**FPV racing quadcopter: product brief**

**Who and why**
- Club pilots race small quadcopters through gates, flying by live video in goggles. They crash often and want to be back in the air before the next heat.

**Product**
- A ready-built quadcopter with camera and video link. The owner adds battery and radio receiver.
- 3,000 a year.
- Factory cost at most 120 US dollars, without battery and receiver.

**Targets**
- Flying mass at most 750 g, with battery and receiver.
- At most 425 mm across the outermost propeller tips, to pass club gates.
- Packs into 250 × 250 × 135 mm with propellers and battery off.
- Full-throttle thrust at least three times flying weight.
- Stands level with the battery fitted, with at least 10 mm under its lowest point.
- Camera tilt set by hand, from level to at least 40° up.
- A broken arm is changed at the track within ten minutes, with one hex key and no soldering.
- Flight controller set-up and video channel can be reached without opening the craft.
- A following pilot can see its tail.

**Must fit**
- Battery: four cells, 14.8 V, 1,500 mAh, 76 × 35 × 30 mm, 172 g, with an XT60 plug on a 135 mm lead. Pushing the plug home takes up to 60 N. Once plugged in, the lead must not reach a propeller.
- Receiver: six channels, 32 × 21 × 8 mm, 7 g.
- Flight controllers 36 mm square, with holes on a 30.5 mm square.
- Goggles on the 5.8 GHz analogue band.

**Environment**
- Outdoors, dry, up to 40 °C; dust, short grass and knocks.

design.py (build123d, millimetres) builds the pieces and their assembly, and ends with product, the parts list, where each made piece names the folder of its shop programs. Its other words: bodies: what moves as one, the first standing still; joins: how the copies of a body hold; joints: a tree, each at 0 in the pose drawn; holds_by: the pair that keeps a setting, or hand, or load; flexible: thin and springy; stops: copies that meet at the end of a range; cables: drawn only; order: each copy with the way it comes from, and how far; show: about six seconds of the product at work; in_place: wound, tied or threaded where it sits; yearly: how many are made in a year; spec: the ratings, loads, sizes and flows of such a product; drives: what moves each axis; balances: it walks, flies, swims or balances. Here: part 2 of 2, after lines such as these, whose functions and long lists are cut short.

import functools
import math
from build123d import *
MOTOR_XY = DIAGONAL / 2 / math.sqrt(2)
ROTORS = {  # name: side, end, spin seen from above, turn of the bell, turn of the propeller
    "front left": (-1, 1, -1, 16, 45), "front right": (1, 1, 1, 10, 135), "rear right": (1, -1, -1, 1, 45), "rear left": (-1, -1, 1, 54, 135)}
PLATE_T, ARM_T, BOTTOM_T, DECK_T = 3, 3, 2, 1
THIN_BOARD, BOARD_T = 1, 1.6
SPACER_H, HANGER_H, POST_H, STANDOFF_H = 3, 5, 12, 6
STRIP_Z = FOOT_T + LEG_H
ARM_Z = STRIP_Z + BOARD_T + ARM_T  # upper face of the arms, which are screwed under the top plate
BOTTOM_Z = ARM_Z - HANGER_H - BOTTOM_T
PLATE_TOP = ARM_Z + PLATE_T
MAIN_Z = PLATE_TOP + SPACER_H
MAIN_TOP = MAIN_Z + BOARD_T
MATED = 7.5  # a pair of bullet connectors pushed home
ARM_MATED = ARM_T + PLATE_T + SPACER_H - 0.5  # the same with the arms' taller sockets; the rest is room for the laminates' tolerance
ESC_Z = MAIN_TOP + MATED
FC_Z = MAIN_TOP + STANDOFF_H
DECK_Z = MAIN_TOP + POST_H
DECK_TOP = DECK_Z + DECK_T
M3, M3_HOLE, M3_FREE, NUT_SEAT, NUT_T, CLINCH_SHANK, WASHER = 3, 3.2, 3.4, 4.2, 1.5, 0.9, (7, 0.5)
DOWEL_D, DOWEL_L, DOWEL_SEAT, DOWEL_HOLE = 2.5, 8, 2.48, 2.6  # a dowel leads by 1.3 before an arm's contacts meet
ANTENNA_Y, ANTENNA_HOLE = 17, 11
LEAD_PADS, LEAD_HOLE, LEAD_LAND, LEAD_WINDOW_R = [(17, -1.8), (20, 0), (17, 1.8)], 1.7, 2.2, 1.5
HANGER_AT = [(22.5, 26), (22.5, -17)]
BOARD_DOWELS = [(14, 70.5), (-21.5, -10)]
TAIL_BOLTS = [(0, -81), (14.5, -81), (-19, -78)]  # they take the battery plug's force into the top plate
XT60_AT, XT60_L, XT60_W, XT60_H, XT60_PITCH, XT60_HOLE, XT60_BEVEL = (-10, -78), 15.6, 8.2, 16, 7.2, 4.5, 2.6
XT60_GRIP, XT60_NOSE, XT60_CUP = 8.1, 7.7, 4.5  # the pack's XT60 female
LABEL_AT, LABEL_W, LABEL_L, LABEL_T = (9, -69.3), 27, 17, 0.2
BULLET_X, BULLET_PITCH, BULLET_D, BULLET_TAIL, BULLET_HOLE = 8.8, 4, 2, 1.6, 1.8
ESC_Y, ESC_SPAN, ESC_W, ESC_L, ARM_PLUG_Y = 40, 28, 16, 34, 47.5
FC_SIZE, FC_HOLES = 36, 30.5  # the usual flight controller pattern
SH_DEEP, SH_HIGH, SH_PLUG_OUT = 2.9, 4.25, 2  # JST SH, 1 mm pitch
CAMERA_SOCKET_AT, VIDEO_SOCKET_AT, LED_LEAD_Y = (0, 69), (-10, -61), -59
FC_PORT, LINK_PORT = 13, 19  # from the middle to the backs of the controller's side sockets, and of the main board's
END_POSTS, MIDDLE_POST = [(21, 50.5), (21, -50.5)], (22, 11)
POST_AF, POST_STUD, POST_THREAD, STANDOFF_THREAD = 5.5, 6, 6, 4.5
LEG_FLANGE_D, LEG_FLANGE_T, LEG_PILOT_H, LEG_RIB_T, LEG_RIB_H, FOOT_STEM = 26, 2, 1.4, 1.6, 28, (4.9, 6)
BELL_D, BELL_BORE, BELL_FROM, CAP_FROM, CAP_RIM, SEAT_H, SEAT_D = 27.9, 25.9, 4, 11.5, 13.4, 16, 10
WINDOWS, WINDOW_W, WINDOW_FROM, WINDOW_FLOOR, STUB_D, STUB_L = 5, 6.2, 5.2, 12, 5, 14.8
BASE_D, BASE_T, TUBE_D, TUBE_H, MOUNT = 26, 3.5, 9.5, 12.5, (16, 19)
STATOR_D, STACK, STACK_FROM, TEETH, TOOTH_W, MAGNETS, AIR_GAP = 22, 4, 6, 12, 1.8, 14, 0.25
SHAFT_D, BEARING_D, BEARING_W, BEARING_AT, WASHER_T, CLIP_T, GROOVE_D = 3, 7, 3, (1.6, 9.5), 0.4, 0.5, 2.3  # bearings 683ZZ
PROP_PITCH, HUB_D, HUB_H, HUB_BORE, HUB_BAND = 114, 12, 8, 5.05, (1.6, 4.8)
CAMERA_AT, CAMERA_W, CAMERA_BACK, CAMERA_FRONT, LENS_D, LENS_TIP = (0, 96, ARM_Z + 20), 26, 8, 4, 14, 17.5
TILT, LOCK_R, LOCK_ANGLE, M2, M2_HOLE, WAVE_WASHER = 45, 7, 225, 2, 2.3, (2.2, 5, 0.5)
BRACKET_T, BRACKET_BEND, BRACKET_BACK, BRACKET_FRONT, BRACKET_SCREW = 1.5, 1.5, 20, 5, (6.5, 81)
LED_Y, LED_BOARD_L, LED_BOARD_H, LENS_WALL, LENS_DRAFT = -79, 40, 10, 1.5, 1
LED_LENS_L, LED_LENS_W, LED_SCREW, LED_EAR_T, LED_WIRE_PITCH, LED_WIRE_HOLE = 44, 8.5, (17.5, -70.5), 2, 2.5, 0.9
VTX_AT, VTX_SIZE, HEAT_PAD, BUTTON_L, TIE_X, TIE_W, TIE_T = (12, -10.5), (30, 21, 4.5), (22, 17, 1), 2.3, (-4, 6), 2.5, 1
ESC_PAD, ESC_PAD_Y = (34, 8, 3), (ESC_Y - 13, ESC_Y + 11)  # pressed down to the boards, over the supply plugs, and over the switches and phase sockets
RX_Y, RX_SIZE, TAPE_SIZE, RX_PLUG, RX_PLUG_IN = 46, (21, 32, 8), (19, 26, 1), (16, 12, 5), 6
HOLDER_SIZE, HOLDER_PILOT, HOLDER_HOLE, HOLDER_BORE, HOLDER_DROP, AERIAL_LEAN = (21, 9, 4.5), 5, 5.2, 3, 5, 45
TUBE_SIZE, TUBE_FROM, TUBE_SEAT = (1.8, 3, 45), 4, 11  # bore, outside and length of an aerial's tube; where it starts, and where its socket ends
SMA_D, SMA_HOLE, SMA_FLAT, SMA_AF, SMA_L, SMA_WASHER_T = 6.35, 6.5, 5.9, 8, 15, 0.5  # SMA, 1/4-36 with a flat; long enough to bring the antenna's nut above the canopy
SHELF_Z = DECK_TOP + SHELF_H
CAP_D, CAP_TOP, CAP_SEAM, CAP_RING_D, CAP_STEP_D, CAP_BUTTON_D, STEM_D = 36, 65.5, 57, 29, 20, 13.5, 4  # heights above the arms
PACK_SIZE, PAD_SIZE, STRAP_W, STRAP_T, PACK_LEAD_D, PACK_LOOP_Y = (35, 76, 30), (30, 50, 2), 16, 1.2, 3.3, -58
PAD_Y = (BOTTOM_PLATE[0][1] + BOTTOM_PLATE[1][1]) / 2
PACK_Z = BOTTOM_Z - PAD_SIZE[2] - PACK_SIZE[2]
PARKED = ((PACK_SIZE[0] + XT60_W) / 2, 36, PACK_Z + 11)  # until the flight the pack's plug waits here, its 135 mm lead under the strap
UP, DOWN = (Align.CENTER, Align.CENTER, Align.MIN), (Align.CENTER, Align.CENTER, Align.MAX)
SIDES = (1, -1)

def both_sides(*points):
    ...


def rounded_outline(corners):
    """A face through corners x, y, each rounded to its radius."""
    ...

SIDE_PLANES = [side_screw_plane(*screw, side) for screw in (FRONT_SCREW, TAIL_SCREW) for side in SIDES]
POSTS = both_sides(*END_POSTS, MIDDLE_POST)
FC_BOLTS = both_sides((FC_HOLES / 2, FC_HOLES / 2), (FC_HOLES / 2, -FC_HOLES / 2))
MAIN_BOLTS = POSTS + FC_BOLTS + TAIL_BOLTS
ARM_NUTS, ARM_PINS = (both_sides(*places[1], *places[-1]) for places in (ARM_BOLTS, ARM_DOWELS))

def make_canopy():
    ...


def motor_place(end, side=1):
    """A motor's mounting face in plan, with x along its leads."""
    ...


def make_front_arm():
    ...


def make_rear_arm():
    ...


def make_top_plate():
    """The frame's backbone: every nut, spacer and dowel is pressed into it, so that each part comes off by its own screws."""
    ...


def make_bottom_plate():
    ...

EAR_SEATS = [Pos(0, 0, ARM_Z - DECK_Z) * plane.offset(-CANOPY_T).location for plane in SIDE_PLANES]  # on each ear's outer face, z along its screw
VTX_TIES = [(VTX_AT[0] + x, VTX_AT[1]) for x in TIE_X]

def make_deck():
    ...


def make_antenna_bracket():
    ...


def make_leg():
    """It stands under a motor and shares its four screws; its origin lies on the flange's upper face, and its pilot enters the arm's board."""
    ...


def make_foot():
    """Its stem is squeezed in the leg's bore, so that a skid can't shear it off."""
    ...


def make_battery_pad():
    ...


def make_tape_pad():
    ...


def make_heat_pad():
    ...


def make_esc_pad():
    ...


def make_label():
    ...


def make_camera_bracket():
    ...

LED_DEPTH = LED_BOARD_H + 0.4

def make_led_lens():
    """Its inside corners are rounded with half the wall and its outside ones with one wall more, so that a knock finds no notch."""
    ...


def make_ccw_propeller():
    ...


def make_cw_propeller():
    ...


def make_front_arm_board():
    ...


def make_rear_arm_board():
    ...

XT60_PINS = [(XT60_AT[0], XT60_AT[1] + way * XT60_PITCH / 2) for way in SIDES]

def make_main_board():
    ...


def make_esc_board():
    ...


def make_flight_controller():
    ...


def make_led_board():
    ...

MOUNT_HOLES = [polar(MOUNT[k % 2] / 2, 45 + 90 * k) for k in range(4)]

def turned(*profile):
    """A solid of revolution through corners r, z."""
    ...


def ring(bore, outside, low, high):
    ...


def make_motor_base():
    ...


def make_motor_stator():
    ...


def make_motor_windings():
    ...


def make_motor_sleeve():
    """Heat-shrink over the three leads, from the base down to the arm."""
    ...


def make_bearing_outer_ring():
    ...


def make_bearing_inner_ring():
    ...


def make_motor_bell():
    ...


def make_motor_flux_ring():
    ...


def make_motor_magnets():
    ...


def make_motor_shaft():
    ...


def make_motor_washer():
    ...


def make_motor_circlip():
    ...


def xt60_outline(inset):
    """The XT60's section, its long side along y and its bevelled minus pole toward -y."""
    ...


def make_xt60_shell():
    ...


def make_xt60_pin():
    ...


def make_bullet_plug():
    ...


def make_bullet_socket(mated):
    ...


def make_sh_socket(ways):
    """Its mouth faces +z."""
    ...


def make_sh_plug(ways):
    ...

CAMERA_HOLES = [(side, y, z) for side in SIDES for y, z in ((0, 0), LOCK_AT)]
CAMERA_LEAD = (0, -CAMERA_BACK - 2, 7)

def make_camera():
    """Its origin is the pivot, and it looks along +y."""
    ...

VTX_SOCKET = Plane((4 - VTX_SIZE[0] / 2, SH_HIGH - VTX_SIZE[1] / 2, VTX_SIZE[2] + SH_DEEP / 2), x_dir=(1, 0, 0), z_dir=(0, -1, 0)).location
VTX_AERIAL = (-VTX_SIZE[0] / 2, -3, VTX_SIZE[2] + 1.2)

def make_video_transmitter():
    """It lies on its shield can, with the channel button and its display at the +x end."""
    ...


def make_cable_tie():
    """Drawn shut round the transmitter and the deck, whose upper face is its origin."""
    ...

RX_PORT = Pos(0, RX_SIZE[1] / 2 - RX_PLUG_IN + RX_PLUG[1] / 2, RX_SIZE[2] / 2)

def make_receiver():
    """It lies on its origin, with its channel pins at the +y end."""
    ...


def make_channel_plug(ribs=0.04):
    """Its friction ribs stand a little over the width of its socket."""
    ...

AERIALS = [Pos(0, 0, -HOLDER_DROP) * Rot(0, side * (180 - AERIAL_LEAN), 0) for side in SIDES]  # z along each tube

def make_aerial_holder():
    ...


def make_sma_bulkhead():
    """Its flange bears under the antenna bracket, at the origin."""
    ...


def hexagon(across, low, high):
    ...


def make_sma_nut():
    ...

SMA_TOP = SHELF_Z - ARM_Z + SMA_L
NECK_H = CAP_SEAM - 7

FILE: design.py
def make_antenna_plug():
    with BuildPart() as plug:
        add(hexagon(SMA_AF, SMA_TOP - 5, SMA_TOP + 3))
        Cylinder(SMA_D / 2, SMA_TOP, align=UP, mode=Mode.SUBTRACT)
    return plug.part


def make_antenna_stem():
    return turned((0, SMA_TOP + 3), (3, SMA_TOP + 3), (3, SMA_TOP + 4.5), (STEM_D / 2, SMA_TOP + 5.5), (STEM_D / 2, CAP_SEAM - 2), (0, CAP_SEAM - 2))


def make_antenna_dish():
    r = CAP_D / 2
    return turned((STEM_D / 2, NECK_H), (3.8, NECK_H), (4.4, NECK_H + 3.5), (r - 5, CAP_SEAM - 2.6), (r - 1.2, CAP_SEAM - 1.2), (r - 0.3, CAP_SEAM), (r - 1.5, CAP_SEAM),
                  (r - 5, CAP_SEAM - 1.6), (4, NECK_H + 4.5), (STEM_D / 2, NECK_H + 4.5))


def make_antenna_cap():
    r, ring_r, step, button = CAP_D / 2, CAP_RING_D / 2, CAP_STEP_D / 2, CAP_BUTTON_D / 2
    with BuildPart() as cap:
        with BuildSketch(Plane.XZ):
            with BuildLine():
                RadiusArc((0, CAP_TOP), (button, CAP_TOP - 0.5), 45)
                Polyline((button, CAP_TOP - 0.5), (button + 0.2, CAP_TOP - 0.9), (button + 0.7, CAP_TOP - 0.9), (button + 0.9, CAP_TOP - 0.4))
                Polyline((button + 0.9, CAP_TOP - 0.4), (step, CAP_TOP - 0.5), (step + 0.15, CAP_TOP - 0.8))
                RadiusArc((step + 0.15, CAP_TOP - 0.8), (ring_r, CAP_TOP - 1.3), 60)
                Line((ring_r, CAP_TOP - 1.3), (ring_r + 0.2, CAP_TOP - 1.6))
                RadiusArc((ring_r + 0.2, CAP_TOP - 1.6), (r, CAP_SEAM + 3), 4.2)
                Polyline((r, CAP_SEAM + 3), (r - 0.3, CAP_SEAM), (r - 1.3, CAP_SEAM), (r - 1.1, CAP_SEAM + 3.5), (ring_r, CAP_TOP - 2.5), (button, CAP_TOP - 1.8), (0, CAP_TOP - 1.4), (0, CAP_TOP))
            make_face()
        revolve()
    return cap.part


def make_antenna_lobes():
    """The cloverleaf: three wire lobes on a hub, each leaning the same way."""
    with BuildPart() as lobe:
        with BuildSketch():
            add(rounded_outline([(0, -0.4, 0), (13.5, -0.4, 2), (11, 8, 5), (3, 10.5, 2), (-0.4, 0, 0)]))
            offset(amount=-0.8, kind=Kind.INTERSECTION, mode=Mode.SUBTRACT)
        extrude(amount=0.4, both=True)
    with BuildPart() as lobes:
        with Locations((0, 0, CAP_SEAM - 2)):
            Cylinder(1.8, 2.5, align=UP)
        with Locations((0, 0, CAP_SEAM - 0.8)):
            with PolarLocations(0, 3):
                add(lobe.part, rotation=(38, 0, 0))
    return lobes.part


def make_battery():
    with BuildPart() as pack:
        Box(*PACK_SIZE, align=UP)
        fillet(pack.edges(), 2)
    return pack.part


def make_battery_plug():
    """XT60 female, lying along y with its nose forward."""
    with BuildPart() as plug:
        extrude(Plane.XZ * xt60_outline(0), amount=XT60_GRIP)
        extrude(Plane.XZ * xt60_outline(0.75), amount=-XT60_NOSE)
        with Locations(*[Plane((0, 0, way * XT60_PITCH / 2), z_dir=(0, 1, 0)) for way in SIDES]):
            Cylinder(2.4, XT60_GRIP + XT60_CUP, align=DOWN)  # solder cups in their sleeves
            Cylinder(1.75, XT60_NOSE, align=UP, mode=Mode.SUBTRACT)
    return plug.part


def make_battery_strap():
    """It runs over the bottom plate, down through its slots, and round the pack and its parked lead."""
    x, spread = PACK_SIZE[0] / 2, (XT60_PITCH + PACK_LEAD_D) / 2
    inner = [(-x, BOTTOM_Z + BOTTOM_T), (-x, PACK_Z), (x, PACK_Z), (x + PACK_LEAD_D, PARKED[2] - spread), (x + PACK_LEAD_D, PARKED[2] + spread), (x, BOTTOM_Z - 3), (x, BOTTOM_Z + BOTTOM_T)]
    with BuildPart() as strap:
        with BuildSketch(Plane.XZ):
            inside = Polygon(*inner, align=None)
            offset(amount=STRAP_T)
            add(inside, mode=Mode.SUBTRACT)
        extrude(amount=STRAP_W / 2, both=True)
    return strap.part


# Standard parts

def make_screw(d, length):
    """ISO 7380 button head in M3, ISO 4762 cap head in M2."""
    head = [(2.85, 0), (2.85, 0.3), (2.4, 1), (1.3, 1.65)] if d == M3 else [(1.9, 0), (1.9, 1.8), (1.7, 2)]
    with BuildPart() as screw:
        add(turned((0, -length), (0.4 * d, -length), (d / 2, 0.1 * d - length), (d / 2, 0), *head, (0, head[-1][1])))
        with BuildSketch(Plane.XY.offset(head[-1][1])):
            RegularPolygon(1 if d == M3 else 0.75, 6, major_radius=False)
        extrude(amount=-1.1, mode=Mode.SUBTRACT)
    return screw.part


def make_prop_nut():
    with BuildPart() as nut:
        add(hexagon(8, 0, 4.7))
        add(turned((0, 4.7), (3.75, 4.7), (3.75, 5.7), (3.2, 6.2), (0, 6.2)))
        Hole(STUB_D / 2)
    return nut.part


def make_washer_screw():
    """M3 x 10 with a captive washer, whose lower face is its origin."""
    with BuildPart() as screw:
        add(Pos(0, 0, WASHER[1]) * make_screw(M3, 10))
        Cylinder(WASHER[0] / 2, WASHER[1], align=UP)
    return screw.part


def make_standoff(high, thread):
    with BuildPart() as standoff:
        add(hexagon(POST_AF, 0, high))
        Cylinder(M3 / 2, POST_STUD, align=DOWN)
        chamfer(standoff.edges().group_by(Axis.Z)[0], 0.3)
        with Locations((0, 0, high)):
            Cylinder(M3 / 2, thread, align=DOWN, mode=Mode.SUBTRACT)
    return standoff.part


def make_press_nut(high):
    """Broaching nut or standoff: the teeth of its knurled shank cut 0.2 into the laminate, and are drawn as a slight interference."""
    return turned((M3 / 2, -NUT_T), (NUT_SEAT / 2 + 0.03, -NUT_T), (NUT_SEAT / 2 + 0.03, 0), (2.8, 0), (2.8, high), (M3 / 2, high))


def make_clinch_nut():
    return turned((M3 / 2, -CLINCH_SHANK), (NUT_SEAT / 2, -CLINCH_SHANK), (NUT_SEAT / 2, 0), (3.15, 0), (3.15, NUT_T), (M3 / 2, NUT_T))


def make_dowel():
    r = DOWEL_D / 2
    return turned((0, 0), (r - 0.25, 0), (r, 0.25), (r, DOWEL_L - 0.25), (r - 0.25, DOWEL_L), (0, DOWEL_L))


# Places

FLIP = Rot(0, 180, 0)
MOTORS = [Pos(0, 0, ARM_Z) * motor_place(end, side) for side, end, *_ in ROTORS.values()]
BELLS = [Location((side * MOTOR_XY, end * MOTOR_XY, ARM_Z), (0, 0, turn)) for side, end, _, turn, _ in ROTORS.values()]
HUBS = [Location((side * MOTOR_XY, end * MOTOR_XY, ARM_Z + SEAT_H), (0, 0, turn)) for side, end, _, _, turn in ROTORS.values()]
ESCS = [Location((side * BULLET_X, end * ESC_Y, ESC_Z), (0, 0, 90 - 90 * end)) for side, end, *_ in ROTORS.values()]
ESC_INLETS, ESC_OUTLETS = ([esc * Pos(0, way * ESC_SPAN / 2) * FLIP for esc in ESCS] for way in (-1, 1))  # a plug and a socket: turned round, an ESC meets nothing that it fits
MATE = Pos(0, 0, MATED) * FLIP
ARM_PLUGS = [Pos(side * BULLET_X, end * ARM_PLUG_Y, ARM_Z - ARM_T) for side, end, *_ in ROTORS.values()]
LEGS = [motor * Pos(0, 0, STRIP_Z - ARM_Z) for motor in MOTORS]
SIDE_SCREWS = [Pos(0, 0, ARM_Z) * plane.location for plane in SIDE_PLANES]
FC_TOP = FC_Z + BOARD_T
VTX = Pos(*VTX_AT, DECK_TOP + HEAT_PAD[2])
RECEIVER = Pos(0, RX_Y, DECK_TOP + TAPE_SIZE[2])
HOLDER = Pos(0, BRACKET_SCREW[1], ARM_Z)
LED_BOARD = Plane((0, LED_Y + THIN_BOARD, ARM_Z - LED_DEPTH + LED_BOARD_H / 2), x_dir=(1, 0, 0), z_dir=(0, -1, 0)).location
SH = {  # sockets, each with z out of its mouth
    "link": Plane((LINK_PORT, 0, MAIN_TOP + SH_DEEP / 2), x_dir=(0, -1, 0), z_dir=(1, 0, 0)).location,
    "controller": Plane((FC_PORT, 0, FC_TOP + SH_DEEP / 2), x_dir=(0, -1, 0), z_dir=(1, 0, 0)).location,
    "receiver": Plane((0, FC_PORT, FC_TOP + SH_DEEP / 2), x_dir=(1, 0, 0), z_dir=(0, 1, 0)).location,
    "camera": Pos(*CAMERA_SOCKET_AT, MAIN_TOP),
    "video": Pos(*VIDEO_SOCKET_AT, MAIN_TOP),
    "transmitter": VTX * VTX_SOCKET,
    "led": LED_BOARD * FLIP}
ANTENNA = Pos(0, ANTENNA_Y, ARM_Z)
CAMERA_SEATS = [Pos(*CAMERA_AT) * Location((side * (CAMERA_W / 2 + BRACKET_T), y, z), (0, side * 90, 0)) for side, y, z in CAMERA_HOLES]


def handed(z, thickness):
    """A flat piece on the right, and the same piece turned over on the left."""
    return [Pos(0, 0, z), Pos(0, 0, z + thickness) * FLIP]


def copies(piece, places):
    return [place * piece for place in places]


def at(points, z, turn=Location()):
    return [Pos(x, y, z) * turn for x, y in points]


if __name__ == "__main__":
    bell, prop_nut, washer_screw = make_motor_bell(), make_prop_nut(), make_washer_screw()
    screw_6, screw_8 = make_screw(M3, 6), make_screw(M3, 8)
    assembly = Compound(children=[
        Pos(0, 0, ARM_Z) * make_top_plate(),  # Top plate-1
        *copies(make_press_nut(NUT_T), at(ARM_NUTS + both_sides(LED_SCREW), PLATE_TOP)),  # Press nut
        *copies(make_press_nut(SPACER_H), at(MAIN_BOLTS, PLATE_TOP)),  # Board spacer
        *copies(make_press_nut(HANGER_H), at(both_sides(*HANGER_AT), ARM_Z, FLIP)),  # Plate spacer
        *copies(make_dowel(), at(ARM_PINS, PLATE_TOP - DOWEL_L) + at(BOARD_DOWELS, ARM_Z)),  # Dowel
        Pos(0, 0, BOTTOM_Z) * make_bottom_plate(),  # Bottom plate-1
        *copies(screw_6, at(both_sides(*HANGER_AT), BOTTOM_Z, FLIP)),  # Plate screw
        *copies(make_front_arm(), handed(ARM_Z - ARM_T, ARM_T)),  # Front arm
        *copies(make_rear_arm(), handed(ARM_Z - ARM_T, ARM_T)),  # Rear arm
        *copies(make_front_arm_board(), handed(STRIP_Z, BOARD_T)),  # Front arm board
        *copies(make_rear_arm_board(), handed(STRIP_Z, BOARD_T)),  # Rear arm board
        *copies(washer_screw, at(ARM_NUTS, STRIP_Z, FLIP)),  # Arm screw
        *copies(make_leg(), LEGS),  # Leg
        *copies(make_foot(), [leg * Pos(0, 0, -STRIP_Z) for leg in LEGS]),  # Foot
        *copies(make_motor_base(), MOTORS),  # Motor base
        *copies(make_motor_stator(), MOTORS),  # Motor stator
        *copies(make_motor_windings(), MOTORS),  # Motor windings
        *copies(make_motor_sleeve(), MOTORS),  # Motor lead sleeve
        *copies(make_bearing_outer_ring(), [motor * Pos(0, 0, z) for motor in MOTORS for z in BEARING_AT]),  # Bearing outer ring
        *copies(make_bearing_inner_ring(), [motor * Pos(0, 0, z) for motor in MOTORS for z in BEARING_AT]),  # Bearing inner ring
        *copies(bell, BELLS[0::2]),  # CW motor bell
        *copies(bell, BELLS[1::2]),  # CCW motor bell
        *copies(make_motor_flux_ring(), BELLS),  # Motor flux ring
        *copies(make_motor_magnets(), BELLS),  # Motor magnets
        *copies(make_motor_shaft(), BELLS),  # Motor shaft
        *copies(make_motor_washer(), BELLS),  # Motor washer
        *copies(make_motor_circlip(), BELLS),  # Motor circlip
        *copies(washer_screw, [leg * Pos(x, y, -LEG_FLANGE_T) * FLIP for leg in LEGS for x, y in MOUNT_HOLES]),  # Motor screw
        *copies(make_cw_propeller(), HUBS[0::2]),  # CW propeller
        *copies(make_ccw_propeller(), HUBS[1::2]),  # CCW propeller
        *copies(prop_nut, [hub * Pos(0, 0, HUB_H) for hub in HUBS[0::2]]),  # Reverse prop nut
        *copies(prop_nut, [hub * Pos(0, 0, HUB_H) for hub in HUBS[1::2]]),  # Prop nut
        Pos(0, 0, MAIN_Z) * make_main_board(),  # Main board-1
        Pos(*XT60_AT, MAIN_TOP) * make_xt60_shell(),  # XT60 shell-1
        *copies(make_xt60_pin(), at(XT60_PINS, MAIN_TOP)),  # XT60 pin
        Pos(*LABEL_AT, MAIN_TOP) * make_label(),  # Label-1
        *copies(screw_6, at(TAIL_BOLTS, MAIN_TOP)),  # Tail screw
        *copies(make_bullet_plug(), ARM_PLUGS + ESC_INLETS + [outlet * MATE for outlet in ESC_OUTLETS]),  # Bullet plug
        *copies(make_bullet_socket(ARM_MATED), [plug * Pos(0, 0, MAIN_Z - plug.position.Z) * FLIP for plug in ARM_PLUGS]),  # Arm socket
        *copies(make_bullet_socket(MATED), [inlet * MATE for inlet in ESC_INLETS] + ESC_OUTLETS),  # Bullet socket
        *copies(make_esc_board(), ESCS),  # ESC board
        *copies(make_standoff(POST_H, POST_THREAD), at(POSTS, MAIN_TOP)),  # Post
        *copies(make_standoff(STANDOFF_H, STANDOFF_THREAD), at(FC_BOLTS, MAIN_TOP)),  # Controller standoff
        Pos(0, 0, FC_Z) * make_flight_controller(),  # Flight controller-1
        *copies(make_screw(M3, 5), at(FC_BOLTS, FC_TOP)),  # Controller screw
        SH["link"] * make_sh_socket(6),  # Link socket-1
        SH["controller"] * make_sh_socket(6),  # Controller socket-1
        *copies(make_sh_plug(6), [SH["link"], SH["controller"]]),  # Link plug
        SH["receiver"] * make_sh_socket(8),  # Receiver socket-1
        SH["receiver"] * make_sh_plug(8),  # Receiver plug-1
        *copies(make_sh_socket(3), [SH["camera"], SH["video"]]),  # Video socket
        *copies(make_sh_plug(3), [SH["camera"], SH["video"], SH["transmitter"]]),  # Video plug
        SH["led"] * make_sh_socket(2),  # LED socket-1
        SH["led"] * make_sh_plug(2),  # LED plug-1
        Pos(0, CAMERA_AT[1], PLATE_TOP) * make_camera_bracket(),  # Camera bracket-1
        *copies(screw_8, at(both_sides(BRACKET_SCREW), PLATE_TOP + BRACKET_T)),  # Bracket screw
        Pos(*CAMERA_AT) * make_camera(),  # Camera-1
        *copies(ring(*WAVE_WASHER[:2], 0, WAVE_WASHER[2]), CAMERA_SEATS),  # Wave washer
        *copies(make_screw(M2, 6), [seat * Pos(0, 0, WAVE_WASHER[2]) for seat in CAMERA_SEATS]),  # Camera screw
        HOLDER * make_aerial_holder(),  # Aerial holder-1
        *copies(ring(*TUBE_SIZE[:2], TUBE_FROM, TUBE_FROM + TUBE_SIZE[2]), [HOLDER * aerial for aerial in AERIALS]),  # Aerial tube
        Pos(0, LED_Y, ARM_Z) * make_led_lens(),  # LED lens-1
        LED_BOARD * make_led_board(),  # LED board-1
        *copies(screw_6, at(both_sides(LED_SCREW), ARM_Z - LED_EAR_T, FLIP)),  # LED screw
        Pos(0, 0, DECK_Z) * make_deck(),  # Deck-1
        *copies(make_clinch_nut(), [Pos(0, 0, DECK_Z) * seat * Pos(0, 0, -DECK_T) * FLIP for seat in EAR_SEATS]),  # Canopy nut
        *copies(make_esc_pad(), at([(0, end * y) for end in SIDES for y in ESC_PAD_Y], DECK_Z - ESC_PAD[2])),  # ESC pad
        *copies(screw_6, at(both_sides(*END_POSTS), DECK_TOP)),  # Deck screw
        Pos(*VTX_AT, DECK_TOP) * make_heat_pad(),  # Heat pad-1
        VTX * make_video_transmitter(),  # Video transmitter-1
        *copies(make_cable_tie(), at(VTX_TIES, DECK_TOP)),  # Cable tie
        Pos(0, RX_Y, DECK_TOP) * make_tape_pad(),  # Tape pad-1
        RECEIVER * make_receiver(),  # Receiver-1
        RECEIVER * RX_PORT * make_channel_plug(),  # Channel plug-1
        Pos(0, 0, DECK_TOP) * make_antenna_bracket(),  # Antenna bracket-1
        *copies(screw_8, at(both_sides(MIDDLE_POST), DECK_TOP + BRACKET_T)),  # Antenna screw
        Pos(0, ANTENNA_Y, SHELF_Z) * make_sma_bulkhead(),  # SMA bulkhead-1
        Pos(0, ANTENNA_Y, SHELF_Z + BRACKET_T) * ring(SMA_HOLE, SMA_AF + 2, 0, SMA_WASHER_T),  # SMA washer-1
        Pos(0, ANTENNA_Y, SHELF_Z + BRACKET_T + SMA_WASHER_T) * make_sma_nut(),  # SMA nut-1
        Pos(0, 0, ARM_Z) * make_canopy(),  # Canopy-1
        *copies(make_screw(M3, 4), SIDE_SCREWS),  # Canopy screw
        ANTENNA * make_antenna_plug(),  # Antenna plug-1
        ANTENNA * make_antenna_stem(),  # Antenna stem-1
        ANTENNA * make_antenna_dish(),  # Antenna dish-1
        ANTENNA * make_antenna_lobes(),  # Antenna lobes-1
        ANTENNA * make_antenna_cap(),  # Antenna cap-1
        Pos(0, PAD_Y, BOTTOM_Z - PAD_SIZE[2]) * make_battery_pad(),  # Battery pad-1
        Pos(0, 0, PACK_Z) * make_battery(),  # Battery-1
        Pos(*PARKED) * make_battery_plug(),  # Battery plug-1
        Location() * make_battery_strap(),  # Battery strap-1
    ])


def names(piece, *numbers):
    return [f"{piece}-{n}" for n in numbers]


def every(piece, count):
    return names(piece, *range(1, count + 1))


def put(pieces, way=1, travel=40):
    """A step of the assembly: from above, from below (-1), or from the way given."""
    return {"put": [pieces] if isinstance(pieces, str) else pieces, "from": [0, 0, way] if isinstance(way, int) else list(way), "travel": travel}


def group(name, *steps):
    return {"group": name, "steps": [{"put": steps[0]["put"]}, *steps[1:]]}


def way_point(place, point, heading, body="frame"):
    """A point of a cable and its heading, given in a part's own frame."""
    start = (place * Pos(*point)).position
    return [body, list(start), list((place * Pos(Vector(point) + Vector(heading).normalized())).position - start)]


def wire(d, colour, *through):
    return {"d": d, "finish": f"{colour} plastic", "through": list(through)}


def loom(socket, colours, far_end):
    """Wires side by side out of an SH plug; far_end gives the rest of the way for each one's distance from the middle."""
    offsets = [k - (len(colours) - 1) / 2 for k in range(len(colours))]
    return [wire(0.8, colour, way_point(SH[socket], (x, 0, SH_HIGH + SH_PLUG_OUT), (0, 0, 1)), *far_end(x)) for x, colour in zip(offsets, colours)]


def tapped(d, pitch, start, end, male=False):
    return {"male": male, "d": d, "pitch": pitch, "from": list(start), "to": list(end)}


def broached(kind, high, grams):
    return bought(f"broaching {kind} for laminates, knurled shank", "steel", "zinc steel", grams, tapped(M3, 0.5, (0, 0, -NUT_T), (0, 0, high)))


def standoff(high, thread, grams):
    return bought(f"male-female hexagon standoff M3 x {high} + {POST_STUD}, {POST_AF} across flats, aluminium", "aluminium 6061", "black anodised", grams,
                  tapped(M3, 0.5, (0, 0, 0), (0, 0, -POST_STUD), male=True), tapped(M3, 0.5, (0, 0, high), (0, 0, high - thread)))


def made(folder, material, finish, **more):
    return {"folder": folder, "material": material, "finish": finish, **more}


def bought(name, material, finish, grams, *threads):
    return {"bought": name, "material": material, "finish": finish, "grams": grams, **({"threads": list(threads)} if threads else {})}


HERE = Location()
LAMINATE = "phenolic laminate"
CARBON, BLACK, BOARD_BLACK, WHITE, XT60_YELLOW = "#2c2d30 plastic", "black plastic", "#101214 plastic", "white plastic", "#e8901a plastic"
MOTOR = "brushless outrunner motor 2204, 2300 KV, 14.8 V 20 A, shaft 5"
AERIAL = "cloverleaf antenna 5.8 GHz, 36 mm cap, SMA plug"
PACK = "lithium polymer flight pack 4S 14.8 V 1500 mAh 65C with XT60 lead, 135 long"
XT60 = "XT60 male board connector, 60 A"
BULKHEAD = "SMA right-angle bulkhead jack with flat, on a coaxial lead"
MAST = "V-shaped aerial holder, 90 degrees, with two tubes and brass M3 inserts"
BULLETS = "three 2 mm gold bullets at 4 mm pitch, 25 A"
STUB_THREAD = tapped(STUB_D, 0.8, (0, 0, SEAT_H), (0, 0, SEAT_H + STUB_L), male=True)
SMA_PITCH = 25.4 / 36

ARMS = ["Front arm-2", "Front arm-1", "Rear arm-1", "Rear arm-2"]
ARM_BOARDS = [name.replace("-", " board-") for name in ARMS]
BELL_COPIES = ["CW motor bell-1", "CCW motor bell-1", "CW motor bell-2", "CCW motor bell-2"]
PROPELLERS = [name.replace("motor bell", "propeller") for name in BELL_COPIES]
PROP_NUTS = ["Reverse prop nut-1", "Prop nut-1", "Reverse prop nut-2", "Prop nut-2"]
STATORS = [[f"Motor {part}-{n}" for part in ("base", "stator", "windings", "lead sleeve")] + names("Bearing outer ring", 2 * n - 1, 2 * n) for n in range(1, 5)]
SPINNING = [[BELL_COPIES[n - 1]] + [f"Motor {part}-{n}" for part in ("flux ring", "magnets", "shaft", "washer", "circlip")] + names("Bearing inner ring", 2 * n - 1, 2 * n) for n in range(1, 5)]
ANTENNA_PARTS = [f"Antenna {part}-1" for part in ("plug", "stem", "dish", "lobes", "cap")]
SIDE_WAYS = [way_point(screw, (0, 0, 0), (0, 0, 1))[2] for screw in SIDE_SCREWS]
TORQUE_PER_AMP = 60 / (2 * math.pi * 2300)
LEAD_D, LEAD_H, LEAD_COLOURS = 1.8, 1.6, ("red", "black", "yellow")  # the motors' leads are 20 AWG, in silicone
ARM_NUMBERS = [[2, 4, 6], [1, 3, 5], [7, 9, 11], [8, 10, 12]]
RX_TOP = DECK_TOP + TAPE_SIZE[2] + RX_SIZE[2]

product = {
    "name": "FPV racing quadcopter",
    "yearly": 3000,
    "pieces": {
        "Canopy": made("canopy", "PC", "#f7b500 paint"),
        "Bottom plate": made("bottom_plate", LAMINATE, CARBON),
        "Top plate": made("top_plate", LAMINATE, CARBON),
        "Deck": made("deck", "aluminium 5052-H32", "black anodised"),
        "Antenna bracket": made("antenna_bracket", "aluminium 5052-H32", "black anodised"),
        "Front arm": made("front_arm", LAMINATE, CARBON),
        "Rear arm": made("rear_arm", LAMINATE, CARBON),
        "Front arm board": made("front_arm_board", "FR4", BOARD_BLACK),
        "Rear arm board": made("rear_arm_board", "FR4", BOARD_BLACK),
        "Main board": made("main_board", "FR4", BOARD_BLACK),
        "ESC board": made("esc_board", "FR4", "#1d4f9c plastic"),
        "Flight controller": made("flight_controller", "FR4", WHITE),
        "LED board": made("led_board", "FR4", WHITE),
        "LED lens": made("led_lens", "PC", "clear"),
        "Camera bracket": made("camera_bracket", "aluminium 5052-H32", "black anodised"),
        "Leg": made("leg", "PA6", BLACK),
        "Foot": made("foot", "TPE", "black rubber"),
        "Battery pad": made("battery_pad", "foam", "black foam"),
        "Tape pad": made("tape_pad", "foam", "grey foam"),
        "Heat pad": made("heat_pad", "rubber", "grey rubber"),  # self-adhesive, heat-conducting acrylic gap filler, as are the ESC pads
        "ESC pad": made("esc_pad", "rubber", "grey rubber"),  # a soft grade, Shore 00 30 and 3 W/m K, that beds round the transistors
        "Label": made("label", "PET", "#d8c020 plastic"),
        "Motor base": bought(MOTOR, "aluminium 7075", "black anodised", 3.3, *[tapped(M3, 0.5, (x, y, 0), (x, y, BASE_T)) for x, y in MOUNT_HOLES]),
        "Motor stator": bought(MOTOR, "silicon steel", "#24402c paint", 4.6),
        "Motor windings": bought(MOTOR, "copper", "copper", 4.2),
        "Motor lead sleeve": bought(MOTOR, "polyolefin", BLACK, 0.1),
        "Bearing outer ring": bought(MOTOR, "bearing steel", "steel", 0.25),
        "Bearing inner ring": bought(MOTOR, "bearing steel", "steel", 0.1),
        "CW motor bell": bought(MOTOR, "aluminium 7075", "black anodised", 3, {**STUB_THREAD, "left": True}),
        "CCW motor bell": bought(MOTOR, "aluminium 7075", "black anodised", 3, STUB_THREAD),
        "Motor flux ring": bought(MOTOR, "steel", "blackened steel", 4.8),
        "Motor magnets": bought(MOTOR, "neodymium", "nickel", 3.6),
        "Motor shaft": bought(MOTOR, "stainless steel", "stainless steel", 1),
        "Motor washer": bought(MOTOR, "brass", "brass", 0.03),
        "Motor circlip": bought(MOTOR, "spring steel", "blackened steel", 0.06),
        **{f"{hand} propeller": bought(f"propeller 5 x 4.5 inch, {hand}, two narrow blades with blunt tips, 5 mm bore, balanced", "PC", "clear", 2.1) for hand in ("CW", "CCW")},
        "Prop nut": {"bought": "ISO7040 M5", "finish": "blackened steel"},
        "Reverse prop nut": bought("nylon-insert nut M5, left-hand", "steel", "blackened steel", 1.4, {**tapped(STUB_D, 0.8, (0, 0, 0), (0, 0, 4.7)), "left": True}),
        # Screws and studs are set with thread locker; those that touch polycarbonate or the camera's ABS have a nylon patch instead
        **{f"{use} screw": bought("button head socket screw M3 x 10 with captive washer", "steel", "blackened steel", 0.85, tapped(M3, 0.5, (0, 0, 0), (0, 0, WASHER[1] - 10), male=True))
           for use in ("Motor", "Arm")},
        "Controller screw": {"bought": "ISO7380 M3x5"},
        **{f"{use} screw": {"bought": "ISO7380 M3x6"} for use in ("Plate", "Tail", "Deck", "LED")},
        **{f"{use} screw": {"bought": "ISO7380 M3x8"} for use in ("Bracket", "Antenna")},
        "Canopy screw": {"bought": "ISO7380 M3x4", "finish": "stainless steel"},
        "Camera screw": {"bought": "ISO4762 M2x6"},
        "Wave washer": {"bought": "DIN137 M2"},
        "Dowel": {"bought": f"ISO2338 {DOWEL_D}x{DOWEL_L}"},
        "Canopy nut": {"bought": "CLINCH M3"},
        "Press nut": broached("nut M3", NUT_T, 0.3),
        "Board spacer": broached(f"standoff M3 x {SPACER_H}", SPACER_H, 0.5),
        "Plate spacer": broached(f"standoff M3 x {HANGER_H}", HANGER_H, 0.8),
        "Post": standoff(POST_H, POST_THREAD, 0.85),
        "Controller standoff": standoff(STANDOFF_H, STANDOFF_THREAD, 0.45),
        "Cable tie": {**bought("cable tie 2.5 x 100, nylon, 80 N", "pa66", BLACK, 0.3), "flexible": True},
        "Aerial holder": bought(MAST, "pa6", BLACK, 1.9, *[tapped(M3, 0.5, (x, y, 0), (x, y, -HOLDER_SIZE[2])) for x, y in both_sides((BRACKET_SCREW[0], 0))]),
        "Aerial tube": bought(MAST, "HDPE", BLACK, 0.2),
        "XT60 shell": bought(XT60, "pa6", XT60_YELLOW, 1.1),
        "XT60 pin": bought(XT60, "brass", "gold", 1.3),
        # Brass contacts in a nylon housing, drawn as one piece
        "Bullet plug": bought(f"keyed board connector plug, {BULLETS}", "brass", "gold", 0.8),
        "Bullet socket": bought(f"keyed board connector socket, {BULLETS}", "brass", XT60_YELLOW, 0.8),
        "Arm socket": bought(f"keyed board connector socket, tall, {BULLETS}", "brass", XT60_YELLOW, 0.9),
        "Link socket": bought("JST SH socket SM06B, 6 ways, side entry", "pa6", WHITE, 0.1),
        "Controller socket": bought("JST SH socket SM06B, 6 ways, side entry", "pa6", WHITE, 0.1),

        "Link plug": bought("JST SH plug SHR-06V, 6 ways", "pa6", WHITE, 0.1),
        "Receiver socket": bought("JST SH socket SM08B, 8 ways, side entry", "pa6", WHITE, 0.15),
        "Receiver plug": bought("JST SH plug SHR-08V, 8 ways", "pa6", WHITE, 0.1),
        "Channel plug": bought("keyed servo plug block, 2.54 mm pitch, 8 ways", "pa6", BLACK, 0.8),
        "Video socket": bought("JST SH socket BM03B, 3 ways, top entry", "pa6", WHITE, 0.06),
        "Video plug": bought("JST SH plug SHR-03V, 3 ways", "pa6", WHITE, 0.05),
        "LED socket": bought("JST SH socket BM02B, 2 ways, top entry", "pa6", WHITE, 0.05),
        "LED plug": bought("JST SH plug SHR-02V, 2 ways", "pa6", WHITE, 0.04),
        "Camera": bought("FPV camera module, CMOS 1000 TVL, 26 mm case, M12 lens, 5 V 0.1 A", "ABS", BLACK, 14,
                         *[tapped(M2, 0.4, (side * CAMERA_W / 2, y, z), (side * (CAMERA_W / 2 - 4.5), y, z)) for side, y, z in CAMERA_HOLES]),
        "Video transmitter": bought("video transmitter module 5.8 GHz 200 mW, 32 channels, 12 V 0.2 A", "steel", "nickel", 8),
        "Receiver": bought("radio receiver module 2.4 GHz, 6 channels, 5 V 0.05 A", "ABS", "dark grey plastic", 7),
        "SMA bulkhead": bought(BULKHEAD, "brass", "gold", 3.5, tapped(SMA_D, SMA_PITCH, (0, 0, 0), (0, 0, SMA_L), male=True)),
        "SMA washer": bought("toothed lock washer 1/4", "phosphor bronze", "gold", 0.15),
        "SMA nut": bought("SMA panel nut 1/4-36", "brass", "gold", 0.4, tapped(SMA_D, SMA_PITCH, (0, 0, 0), (0, 0, 2))),
        "Antenna plug": bought(AERIAL, "brass", "gold", 2.6, tapped(SMA_D, SMA_PITCH, (0, 0, SMA_TOP - 5), (0, 0, SMA_TOP))),
        "Antenna stem": bought(AERIAL, "copper", BLACK, 1.2),
        "Antenna dish": bought(AERIAL, "ABS", BLACK, 1.5),
        "Antenna lobes": bought(AERIAL, "copper", "copper", 1),
        "Antenna cap": bought(AERIAL, "ABS", BLACK, 2.4),
        "Battery": bought(PACK, "lithium polymer", "#3a3d44 plastic", 168),
        "Battery plug": bought(PACK, "pa6", XT60_YELLOW, 4),
        "Battery strap": bought("hook-and-loop battery strap 16 x 200", "fabric", "black fabric", 3),
    },
    "bodies": {
        "frame": ["Top plate-1"],
        **{f"{name} rotor": SPINNING[k] + [PROPELLERS[k], PROP_NUTS[k]] for k, name in enumerate(ROTORS)},
        "camera": ["Camera-1", *every("Camera screw", 4), *every("Wave washer", 4)],
    },
    "joins": [
        *[[arm_copy, strip, "glue"] for arm_copy, strip in zip(ARMS, ARM_BOARDS)],
        *[[f"Bullet plug-{n}", strip, "solder"] for n, strip in enumerate(ARM_BOARDS, 1)],
        *[[f"Bullet {kind}-{n + 4}", f"ESC board-{n}", "solder"] for n in range(1, 5) for kind in ("plug", "socket")],
        *[[plug, socket, "press"] for plug, socket in zip(every("Bullet plug", 12), every("Arm socket", 4) + every("Bullet socket", 8))],  # sprung contacts that unplug by hand, as do the SH plugs
        *[[part, "Main board-1", "solder"] for part in every("Arm socket", 4) + every("Bullet socket", 4) + names("Bullet plug", 9, 10, 11, 12) + every("XT60 pin", 2)
          + every("Video socket", 2) + ["Link socket-1"]],
        ["LED socket-1", "LED board-1", "solder"],
        *[["XT60 shell-1", pin, "press"] for pin in every("XT60 pin", 2)],  # as sold
        *[[part, "Flight controller-1", "solder"] for part in ("Controller socket-1", "Receiver socket-1")],
        *[[plug, socket, "press"] for plug, socket in (("Link plug-1", "Link socket-1"), ("Link plug-2", "Controller socket-1"), ("Receiver plug-1", "Receiver socket-1"),
                                                       ("Video plug-1", "Video socket-1"), ("Video plug-2", "Video socket-2"), ("Video plug-3", "Video transmitter-1"),
                                                       ("Channel plug-1", "Receiver-1"), ("LED plug-1", "LED socket-1"))],
        *[[part, "Top plate-1", "press"] for part in every("Press nut", 14) + every("Board spacer", 13) + every("Plate spacer", 4) + every("Dowel", 10)],
        *[[nut, "Deck-1", "press"] for nut in every("Canopy nut", 4)],
        *[[f"Foot-{n}", f"Leg-{n}", "press"] for n in range(1, 5)],
        *[[pad_copy, "Deck-1", "glue"] for pad_copy in every("ESC pad", 4) + ["Heat pad-1", "Tape pad-1"]],
        ["Tape pad-1", "Receiver-1", "glue"],
        ["Heat pad-1", "Video transmitter-1", "glue"],
        *[[tie, part, "tie"] for tie in every("Cable tie", 2) for part in ("Video transmitter-1", "Deck-1")],
        ["Label-1", "Main board-1", "glue"],
        ["Battery pad-1", "Bottom plate-1", "glue"],
        ["Battery pad-1", "Battery-1", "glue"],
        ["Battery strap-1", "Battery-1", "tie"],  # drawn tight and closed by hook-and-loop
    ],
    "joints": [
        *[{"name": name, "type": "hinge", "on": "frame", "moves": f"{name} rotor", "at": [side * MOTOR_XY, end * MOTOR_XY, ARM_Z + STACK_FROM], "axis": [0, 0, spin]}
          for name, (side, end, spin, *_) in ROTORS.items()],
        {"name": "camera tilt", "type": "hinge", "on": "frame", "moves": "camera", "at": list(CAMERA_AT), "axis": [1, 0, 0], "range": [0, TILT],
         "holds_by": ["Wave washer-2", "Camera bracket-1"]},
    ],
    "stops": [{"joint": "camera tilt", "at": angle, "between": ["Camera screw-2", "Camera bracket-1"]} for angle in (0, TILT)],
    # Direct drive: 15 A continuous and 20 A at the peak, 27,000 rpm with the propeller on, which then asks 0.08 N m (19 A) and gives 8.7 N;
    # the controllers brake electrically.
    "drives": [{"joint": name, "by": [STATORS[k][1], SPINNING[k][2]], "rated": round(15 * TORQUE_PER_AMP, 3), "peak": round(20 * TORQUE_PER_AMP, 3), "speed": 27000 * 6}
               for k, name in enumerate(ROTORS)],
    "balances": True,
    # Rails
    #   14.8 V (16.8 V full), 80 A peak: pack, XT60, main board planes. The XT60 is the only switch; the radio disarms the rotors.
    #     As is usual on racers, this rail has no fuse and the pack no cut-out, since either would drop the craft; the ESCs throttle back on a low pack.
    #     Four 220 uF polymer capacitors, one beside each ESC, hold the rail under 17.5 V on plugging in and on braking; a TVS backs them up.
    #     The XT60 takes the continuous 60 A; full throttle is a burst of some seconds, and would empty the pack in about a minute.
    #     Both converters, and with them all thin wires, hang on the 2 A fuse F1.
    #   5 V, 1 A: converter U1 on the main board, for the camera and, through a diode that keeps USB power out, controller and receiver. The controller makes its own 3.3 V.
    #   12 V filtered, 0.5 A: converter U2 on the main board, for video transmitter and LED bar.
    # Loads
    #   Each motor, 20 A: its plug-in ESC, bullet connectors, main board, arm board, three leads under the sleeve. Back-EMF gives the rotor's angle.
    #     The main board crosses two phases of both right-hand motors, so that four like ESCs turn each diagonal pair its own way.
    #   Each ESC's throttle pulse: flight controller, six-wire link, main board, middle bullet of the ESC's supply plug.
    #   Set-up lead: mini-USB on the flight controller, with a TVS array on its data pair and VBUS right behind the socket.
    #   Gyro and accelerometer: on the flight controller. Receiver: eight-wire lead from it up through the deck, plugged in on top; two aerials in the tubes under the nose.
    #   Camera: three-wire lead to the main board, which passes the video to the transmitter's lead; coax from there, in a loop, to the antenna's jack.
    #   LED bar: two-wire lead from the main board to the socket on its back.
    #   Pack: for flight its lead runs under the LED bar, into the clip behind it and up to the XT60.
    "cables": [
        *[{**wire(LEAD_D, "black", way_point(motor, (8.4, y, STACK_FROM - 2), (1, 0, -1)), way_point(motor, (13, y, LEAD_H), (1, 0, 0)),
                  *([way_point(motor, (x - 4.4, y, LEAD_H), (1, 0, 0))] if not y else []), way_point(motor, (x, y, -ARM_T), (0, 0, -1))), "finish": "black rubber"}
          for motor in MOTORS for x, y in LEAD_PADS],
        *loom("link", ("black", "red", "white", "white", "white", "white"),
              lambda x: [way_point(HERE, (LINK_PORT + 10, -x, MAIN_TOP + 5.25), (0, 0, 1)), way_point(HERE, (LINK_PORT + 6, -x, FC_TOP + SH_DEEP / 2), (-1, 0, 0)),
                         way_point(SH["controller"], (x, 0, SH_HIGH + SH_PLUG_OUT), (0, 0, -1))]),
        *loom("receiver", ("black", "red", "white", "blue", "yellow", "green", "yellow", "black"),
              lambda x: [way_point(HERE, (x, FC_PORT + 9, DECK_Z), (0, 0, 1)), way_point(HERE, (x, RX_Y - 20, RX_TOP - 2.5), (0, 1, 2)), way_point(HERE, (1.2 * x, RX_Y - 10, RX_TOP + 3.5), (0, 1, 0)),
                         way_point(HERE, (1.8 * x, RX_Y + 22, RX_TOP + 2), (0, 1, 0)), way_point(HERE, (1.8 * x, RX_Y + 25, RX_TOP - 1), (0, 0, -1)),
                         way_point(RECEIVER * RX_PORT, (1.8 * x, RX_PLUG[1] / 2, 0), (0, -1, 0))]),
        *loom("camera", LEAD_COLOURS, lambda x: [way_point(HERE, (x, CAMERA_SOCKET_AT[1] + 7, DECK_Z + 1), (0, 1, 0.6)),
                                                 way_point(Pos(*CAMERA_AT), (x, *CAMERA_LEAD[1:]), (0, 1, 0), "camera")]),
        *loom("video", LEAD_COLOURS, lambda x: [way_point(SH["video"], (x, 0, POST_H), (0, 0, 1)), way_point(SH["video"], (x, 5, POST_H + 4.5), (0, 1, 0)),
                                                way_point(HERE, (x - 12, VTX_AT[1] - 28, DECK_TOP + 6), (0, 1, 0.1)),
                                                way_point(SH["transmitter"], (x, 0, SH_HIGH + SH_PLUG_OUT), (0, 0, -1))]),
        *loom("led", LEAD_COLOURS[:2], lambda x: [way_point(HERE, (-x, LED_LEAD_Y - 8.5, ARM_Z - 8), (0, 1, -1)), way_point(HERE, (-x, LED_LEAD_Y - 3.6, ARM_Z - 6), (0, 0, 1)),
                                                  way_point(HERE, (-x, LED_LEAD_Y - 3.6, PLATE_TOP - 2), (0, 0, 1)), way_point(HERE, (-x * LED_WIRE_PITCH, LED_LEAD_Y, MAIN_Z), (0, 0.3, 1))]),
        wire(1.8, "#b98a62", way_point(VTX, VTX_AERIAL, (-1, 0, 0)), way_point(VTX, Vector(VTX_AERIAL) + (-11, 6, 0), (0, 1, 0)), way_point(VTX, Vector(VTX_AERIAL) + (-4, 12, 0), (1, 0.4, 0)),
             way_point(HERE, (0, ANTENNA_Y - 8, SHELF_Z - 4), (0, 1, 0))),
        *[wire(1, "grey", way_point(RECEIVER, (side * RX_SIZE[0] / 2, 12, 3), (side, 0, 0)), way_point(RECEIVER, (side * 15, 19, 0), (0, 1, -1)),
               way_point(HOLDER, (side * 8, -7, 12), (-side, 1, -0.5)), way_point(HOLDER, (side * 0.6, 0, PLATE_T + BRACKET_T), (0, 0, -1)), way_point(HOLDER, (side * 0.6, 0, 2 - HOLDER_DROP), (0, 0, -1)),
               way_point(HOLDER * aerial, (0, 0, TUBE_FROM), (0, 0, 1)), way_point(HOLDER * aerial, (0, 0, TUBE_FROM + TUBE_SIZE[2] - 1), (0, 0, 1))) for side, aerial in zip(SIDES, AERIALS)],
        *[wire(PACK_LEAD_D, colour, way_point(HERE, (-2, -PACK_SIZE[1] / 2, z), (0, -1, 0)), way_point(HERE, (-2, PACK_LOOP_Y, z), (0, -1, 0)), way_point(HERE, (8.5, PACK_LOOP_Y - 10.5, z), (1, 0, 0)),
               *[way_point(HERE, ((PACK_SIZE[0] + PACK_LEAD_D) / 2, y, z), (0, 1, 0)) for y in (PACK_LOOP_Y, STRAP_W / 2 + 1)],
               way_point(HERE, (PARKED[0], PARKED[1] - XT60_GRIP - XT60_CUP, z), (0, 1, 0)))
          for colour, z in (("red", PARKED[2] + XT60_PITCH / 2), ("black", PARKED[2] - XT60_PITCH / 2))],
    ],
    "order": [
        {"put": ["Top plate-1"]},
        put(every("Press nut", 14) + every("Board spacer", 13) + names("Dowel", 9, 10)),
        put(every("Plate spacer", 4) + every("Dowel", 8), -1),
        group("main board", put("Main board-1"), put(every("Arm socket", 4), -1),
              put(every("Bullet socket", 4) + names("Bullet plug", 9, 10, 11, 12) + every("Video socket", 2) + ["Link socket-1"]), put(["XT60 shell-1", *every("XT60 pin", 2)]), put("Label-1")),
        put("@main board"),
        put(every("Post", 6) + every("Controller standoff", 4) + every("Tail screw", 3)),
        group("controller", put("Flight controller-1"), put(["Controller socket-1", "Receiver socket-1"]), put("Link plug-2", (1, 0, 0), 10), put("Receiver plug-1", (0, 1, 0), 10)),
        put("@controller"),
        put(every("Controller screw", 4)),
        put("Link plug-1", (1, 0, 0), 10),
        put(every("Video plug", 2)),
        *[step for n in range(1, 5) for step in (group(f"ESC {n}", put(f"ESC board-{n}"), put([f"Bullet plug-{n + 4}", f"Bullet socket-{n + 4}"], -1)), put(f"@ESC {n}"))],
        group("deck", put("Deck-1"), *[put(f"Canopy nut-{n}", -Vector(way), 8) for n, way in enumerate(SIDE_WAYS, 1)], put(every("ESC pad", 4), -1), put(["Heat pad-1", "Tape pad-1"]),
              put(["Video transmitter-1", "Receiver-1"]), {"put": every("Cable tie", 2), "in_place": "threaded"}),
        put("@deck"),
        put(every("Deck screw", 4)),
        put("Video plug-3", (0, -1, 0), 10),
        put("Channel plug-1", (0, 1, 0), 10),
        group("antenna bracket", put("Antenna bracket-1"), put("SMA bulkhead-1", -1), put("SMA washer-1"), put("SMA nut-1")),
        put("@antenna bracket"),
        put(every("Antenna screw", 2)),
        put(["Aerial holder-1", *every("Aerial tube", 2)], -1),
        put("Camera bracket-1"),
        put(every("Bracket screw", 2)),
        put("Camera-1"),
        *[step for n, (side, *_) in enumerate(CAMERA_HOLES, 1) for step in (
            group(f"camera screw {n}", put(f"Camera screw-{n}"), put(f"Wave washer-{n}", (-side, 0, 0), 15)), put(f"@camera screw {n}", (side, 0, 0), 15))],
        group("LED board", put("LED board-1"), put("LED socket-1", (0, 1, 0), 10)),
        group("LED bar", put("LED lens-1"), put("@LED board")),
        put("@LED bar", -1),
        put(every("LED screw", 2), -1),
        put("LED plug-1", (0, 1, 0), 10),
        put("Bottom plate-1", -1),
        put(every("Plate screw", 4), -1),
        put("Canopy-1", 1, 60),
        *[put(f"Canopy screw-{n}", way, 15) for n, way in enumerate(SIDE_WAYS, 1)],
        put(ANTENNA_PARTS),
        # The arms go on last, as they do after a crash: each slides up its two dowels into its socket, and takes three screws.
        *[step for k, name in enumerate(ROTORS) for step in (
            group(f"{name} arm", put(ARM_BOARDS[k]), put(f"Bullet plug-{k + 1}"), put(ARMS[k]), put(STATORS[k] + SPINNING[k]), put(f"Leg-{k + 1}", -1),
                  put(names("Motor screw", *range(4 * k + 1, 4 * k + 5)), -1, 60), put(f"Foot-{k + 1}", -1)),
            put(f"@{name} arm", -1), put(names("Arm screw", *ARM_NUMBERS[k]), -1))],
        put(PROPELLERS),
        put(PROP_NUTS),
        put("Battery pad-1", -1),
        put(["Battery-1", "Battery plug-1"], -1),
        {"put": ["Battery strap-1"], "in_place": "threaded"},
    ],
    "show": [
        {"move": {"camera tilt": 35}, "seconds": 1},
        {"light": True, "seconds": 0.5},
        {"move": dict(zip(ROTORS, (1440, 1440, 1440, 1440))), "seconds": 1.5, "steady": True},
        {"move": dict(zip(ROTORS, (2880, 2880, 3600, 3600))), "seconds": 1.5, "steady": True},
        {"move": dict(zip(ROTORS, (5040, 4320, 5760, 5040))), "seconds": 1.5, "steady": True},
    ],
    "spec": {
        "grams": 460 + 172 + 7,
        "volts": 14.8,
        "mates": [["Flight controller-1", f"holes {FC_HOLES}"]],
        "loads": [{"on": propeller, "newtons": 8.7, "way": [0, 0, 1], "at": list(hub.position)} for propeller, hub in zip(PROPELLERS, HUBS)]  # full thrust
                 + [{"on": "XT60 shell-1", "newtons": 60, "way": [0, 0, -1], "at": [*XT60_AT, MAIN_TOP + XT60_H]}],  # pushing the pack's plug home
    },
}
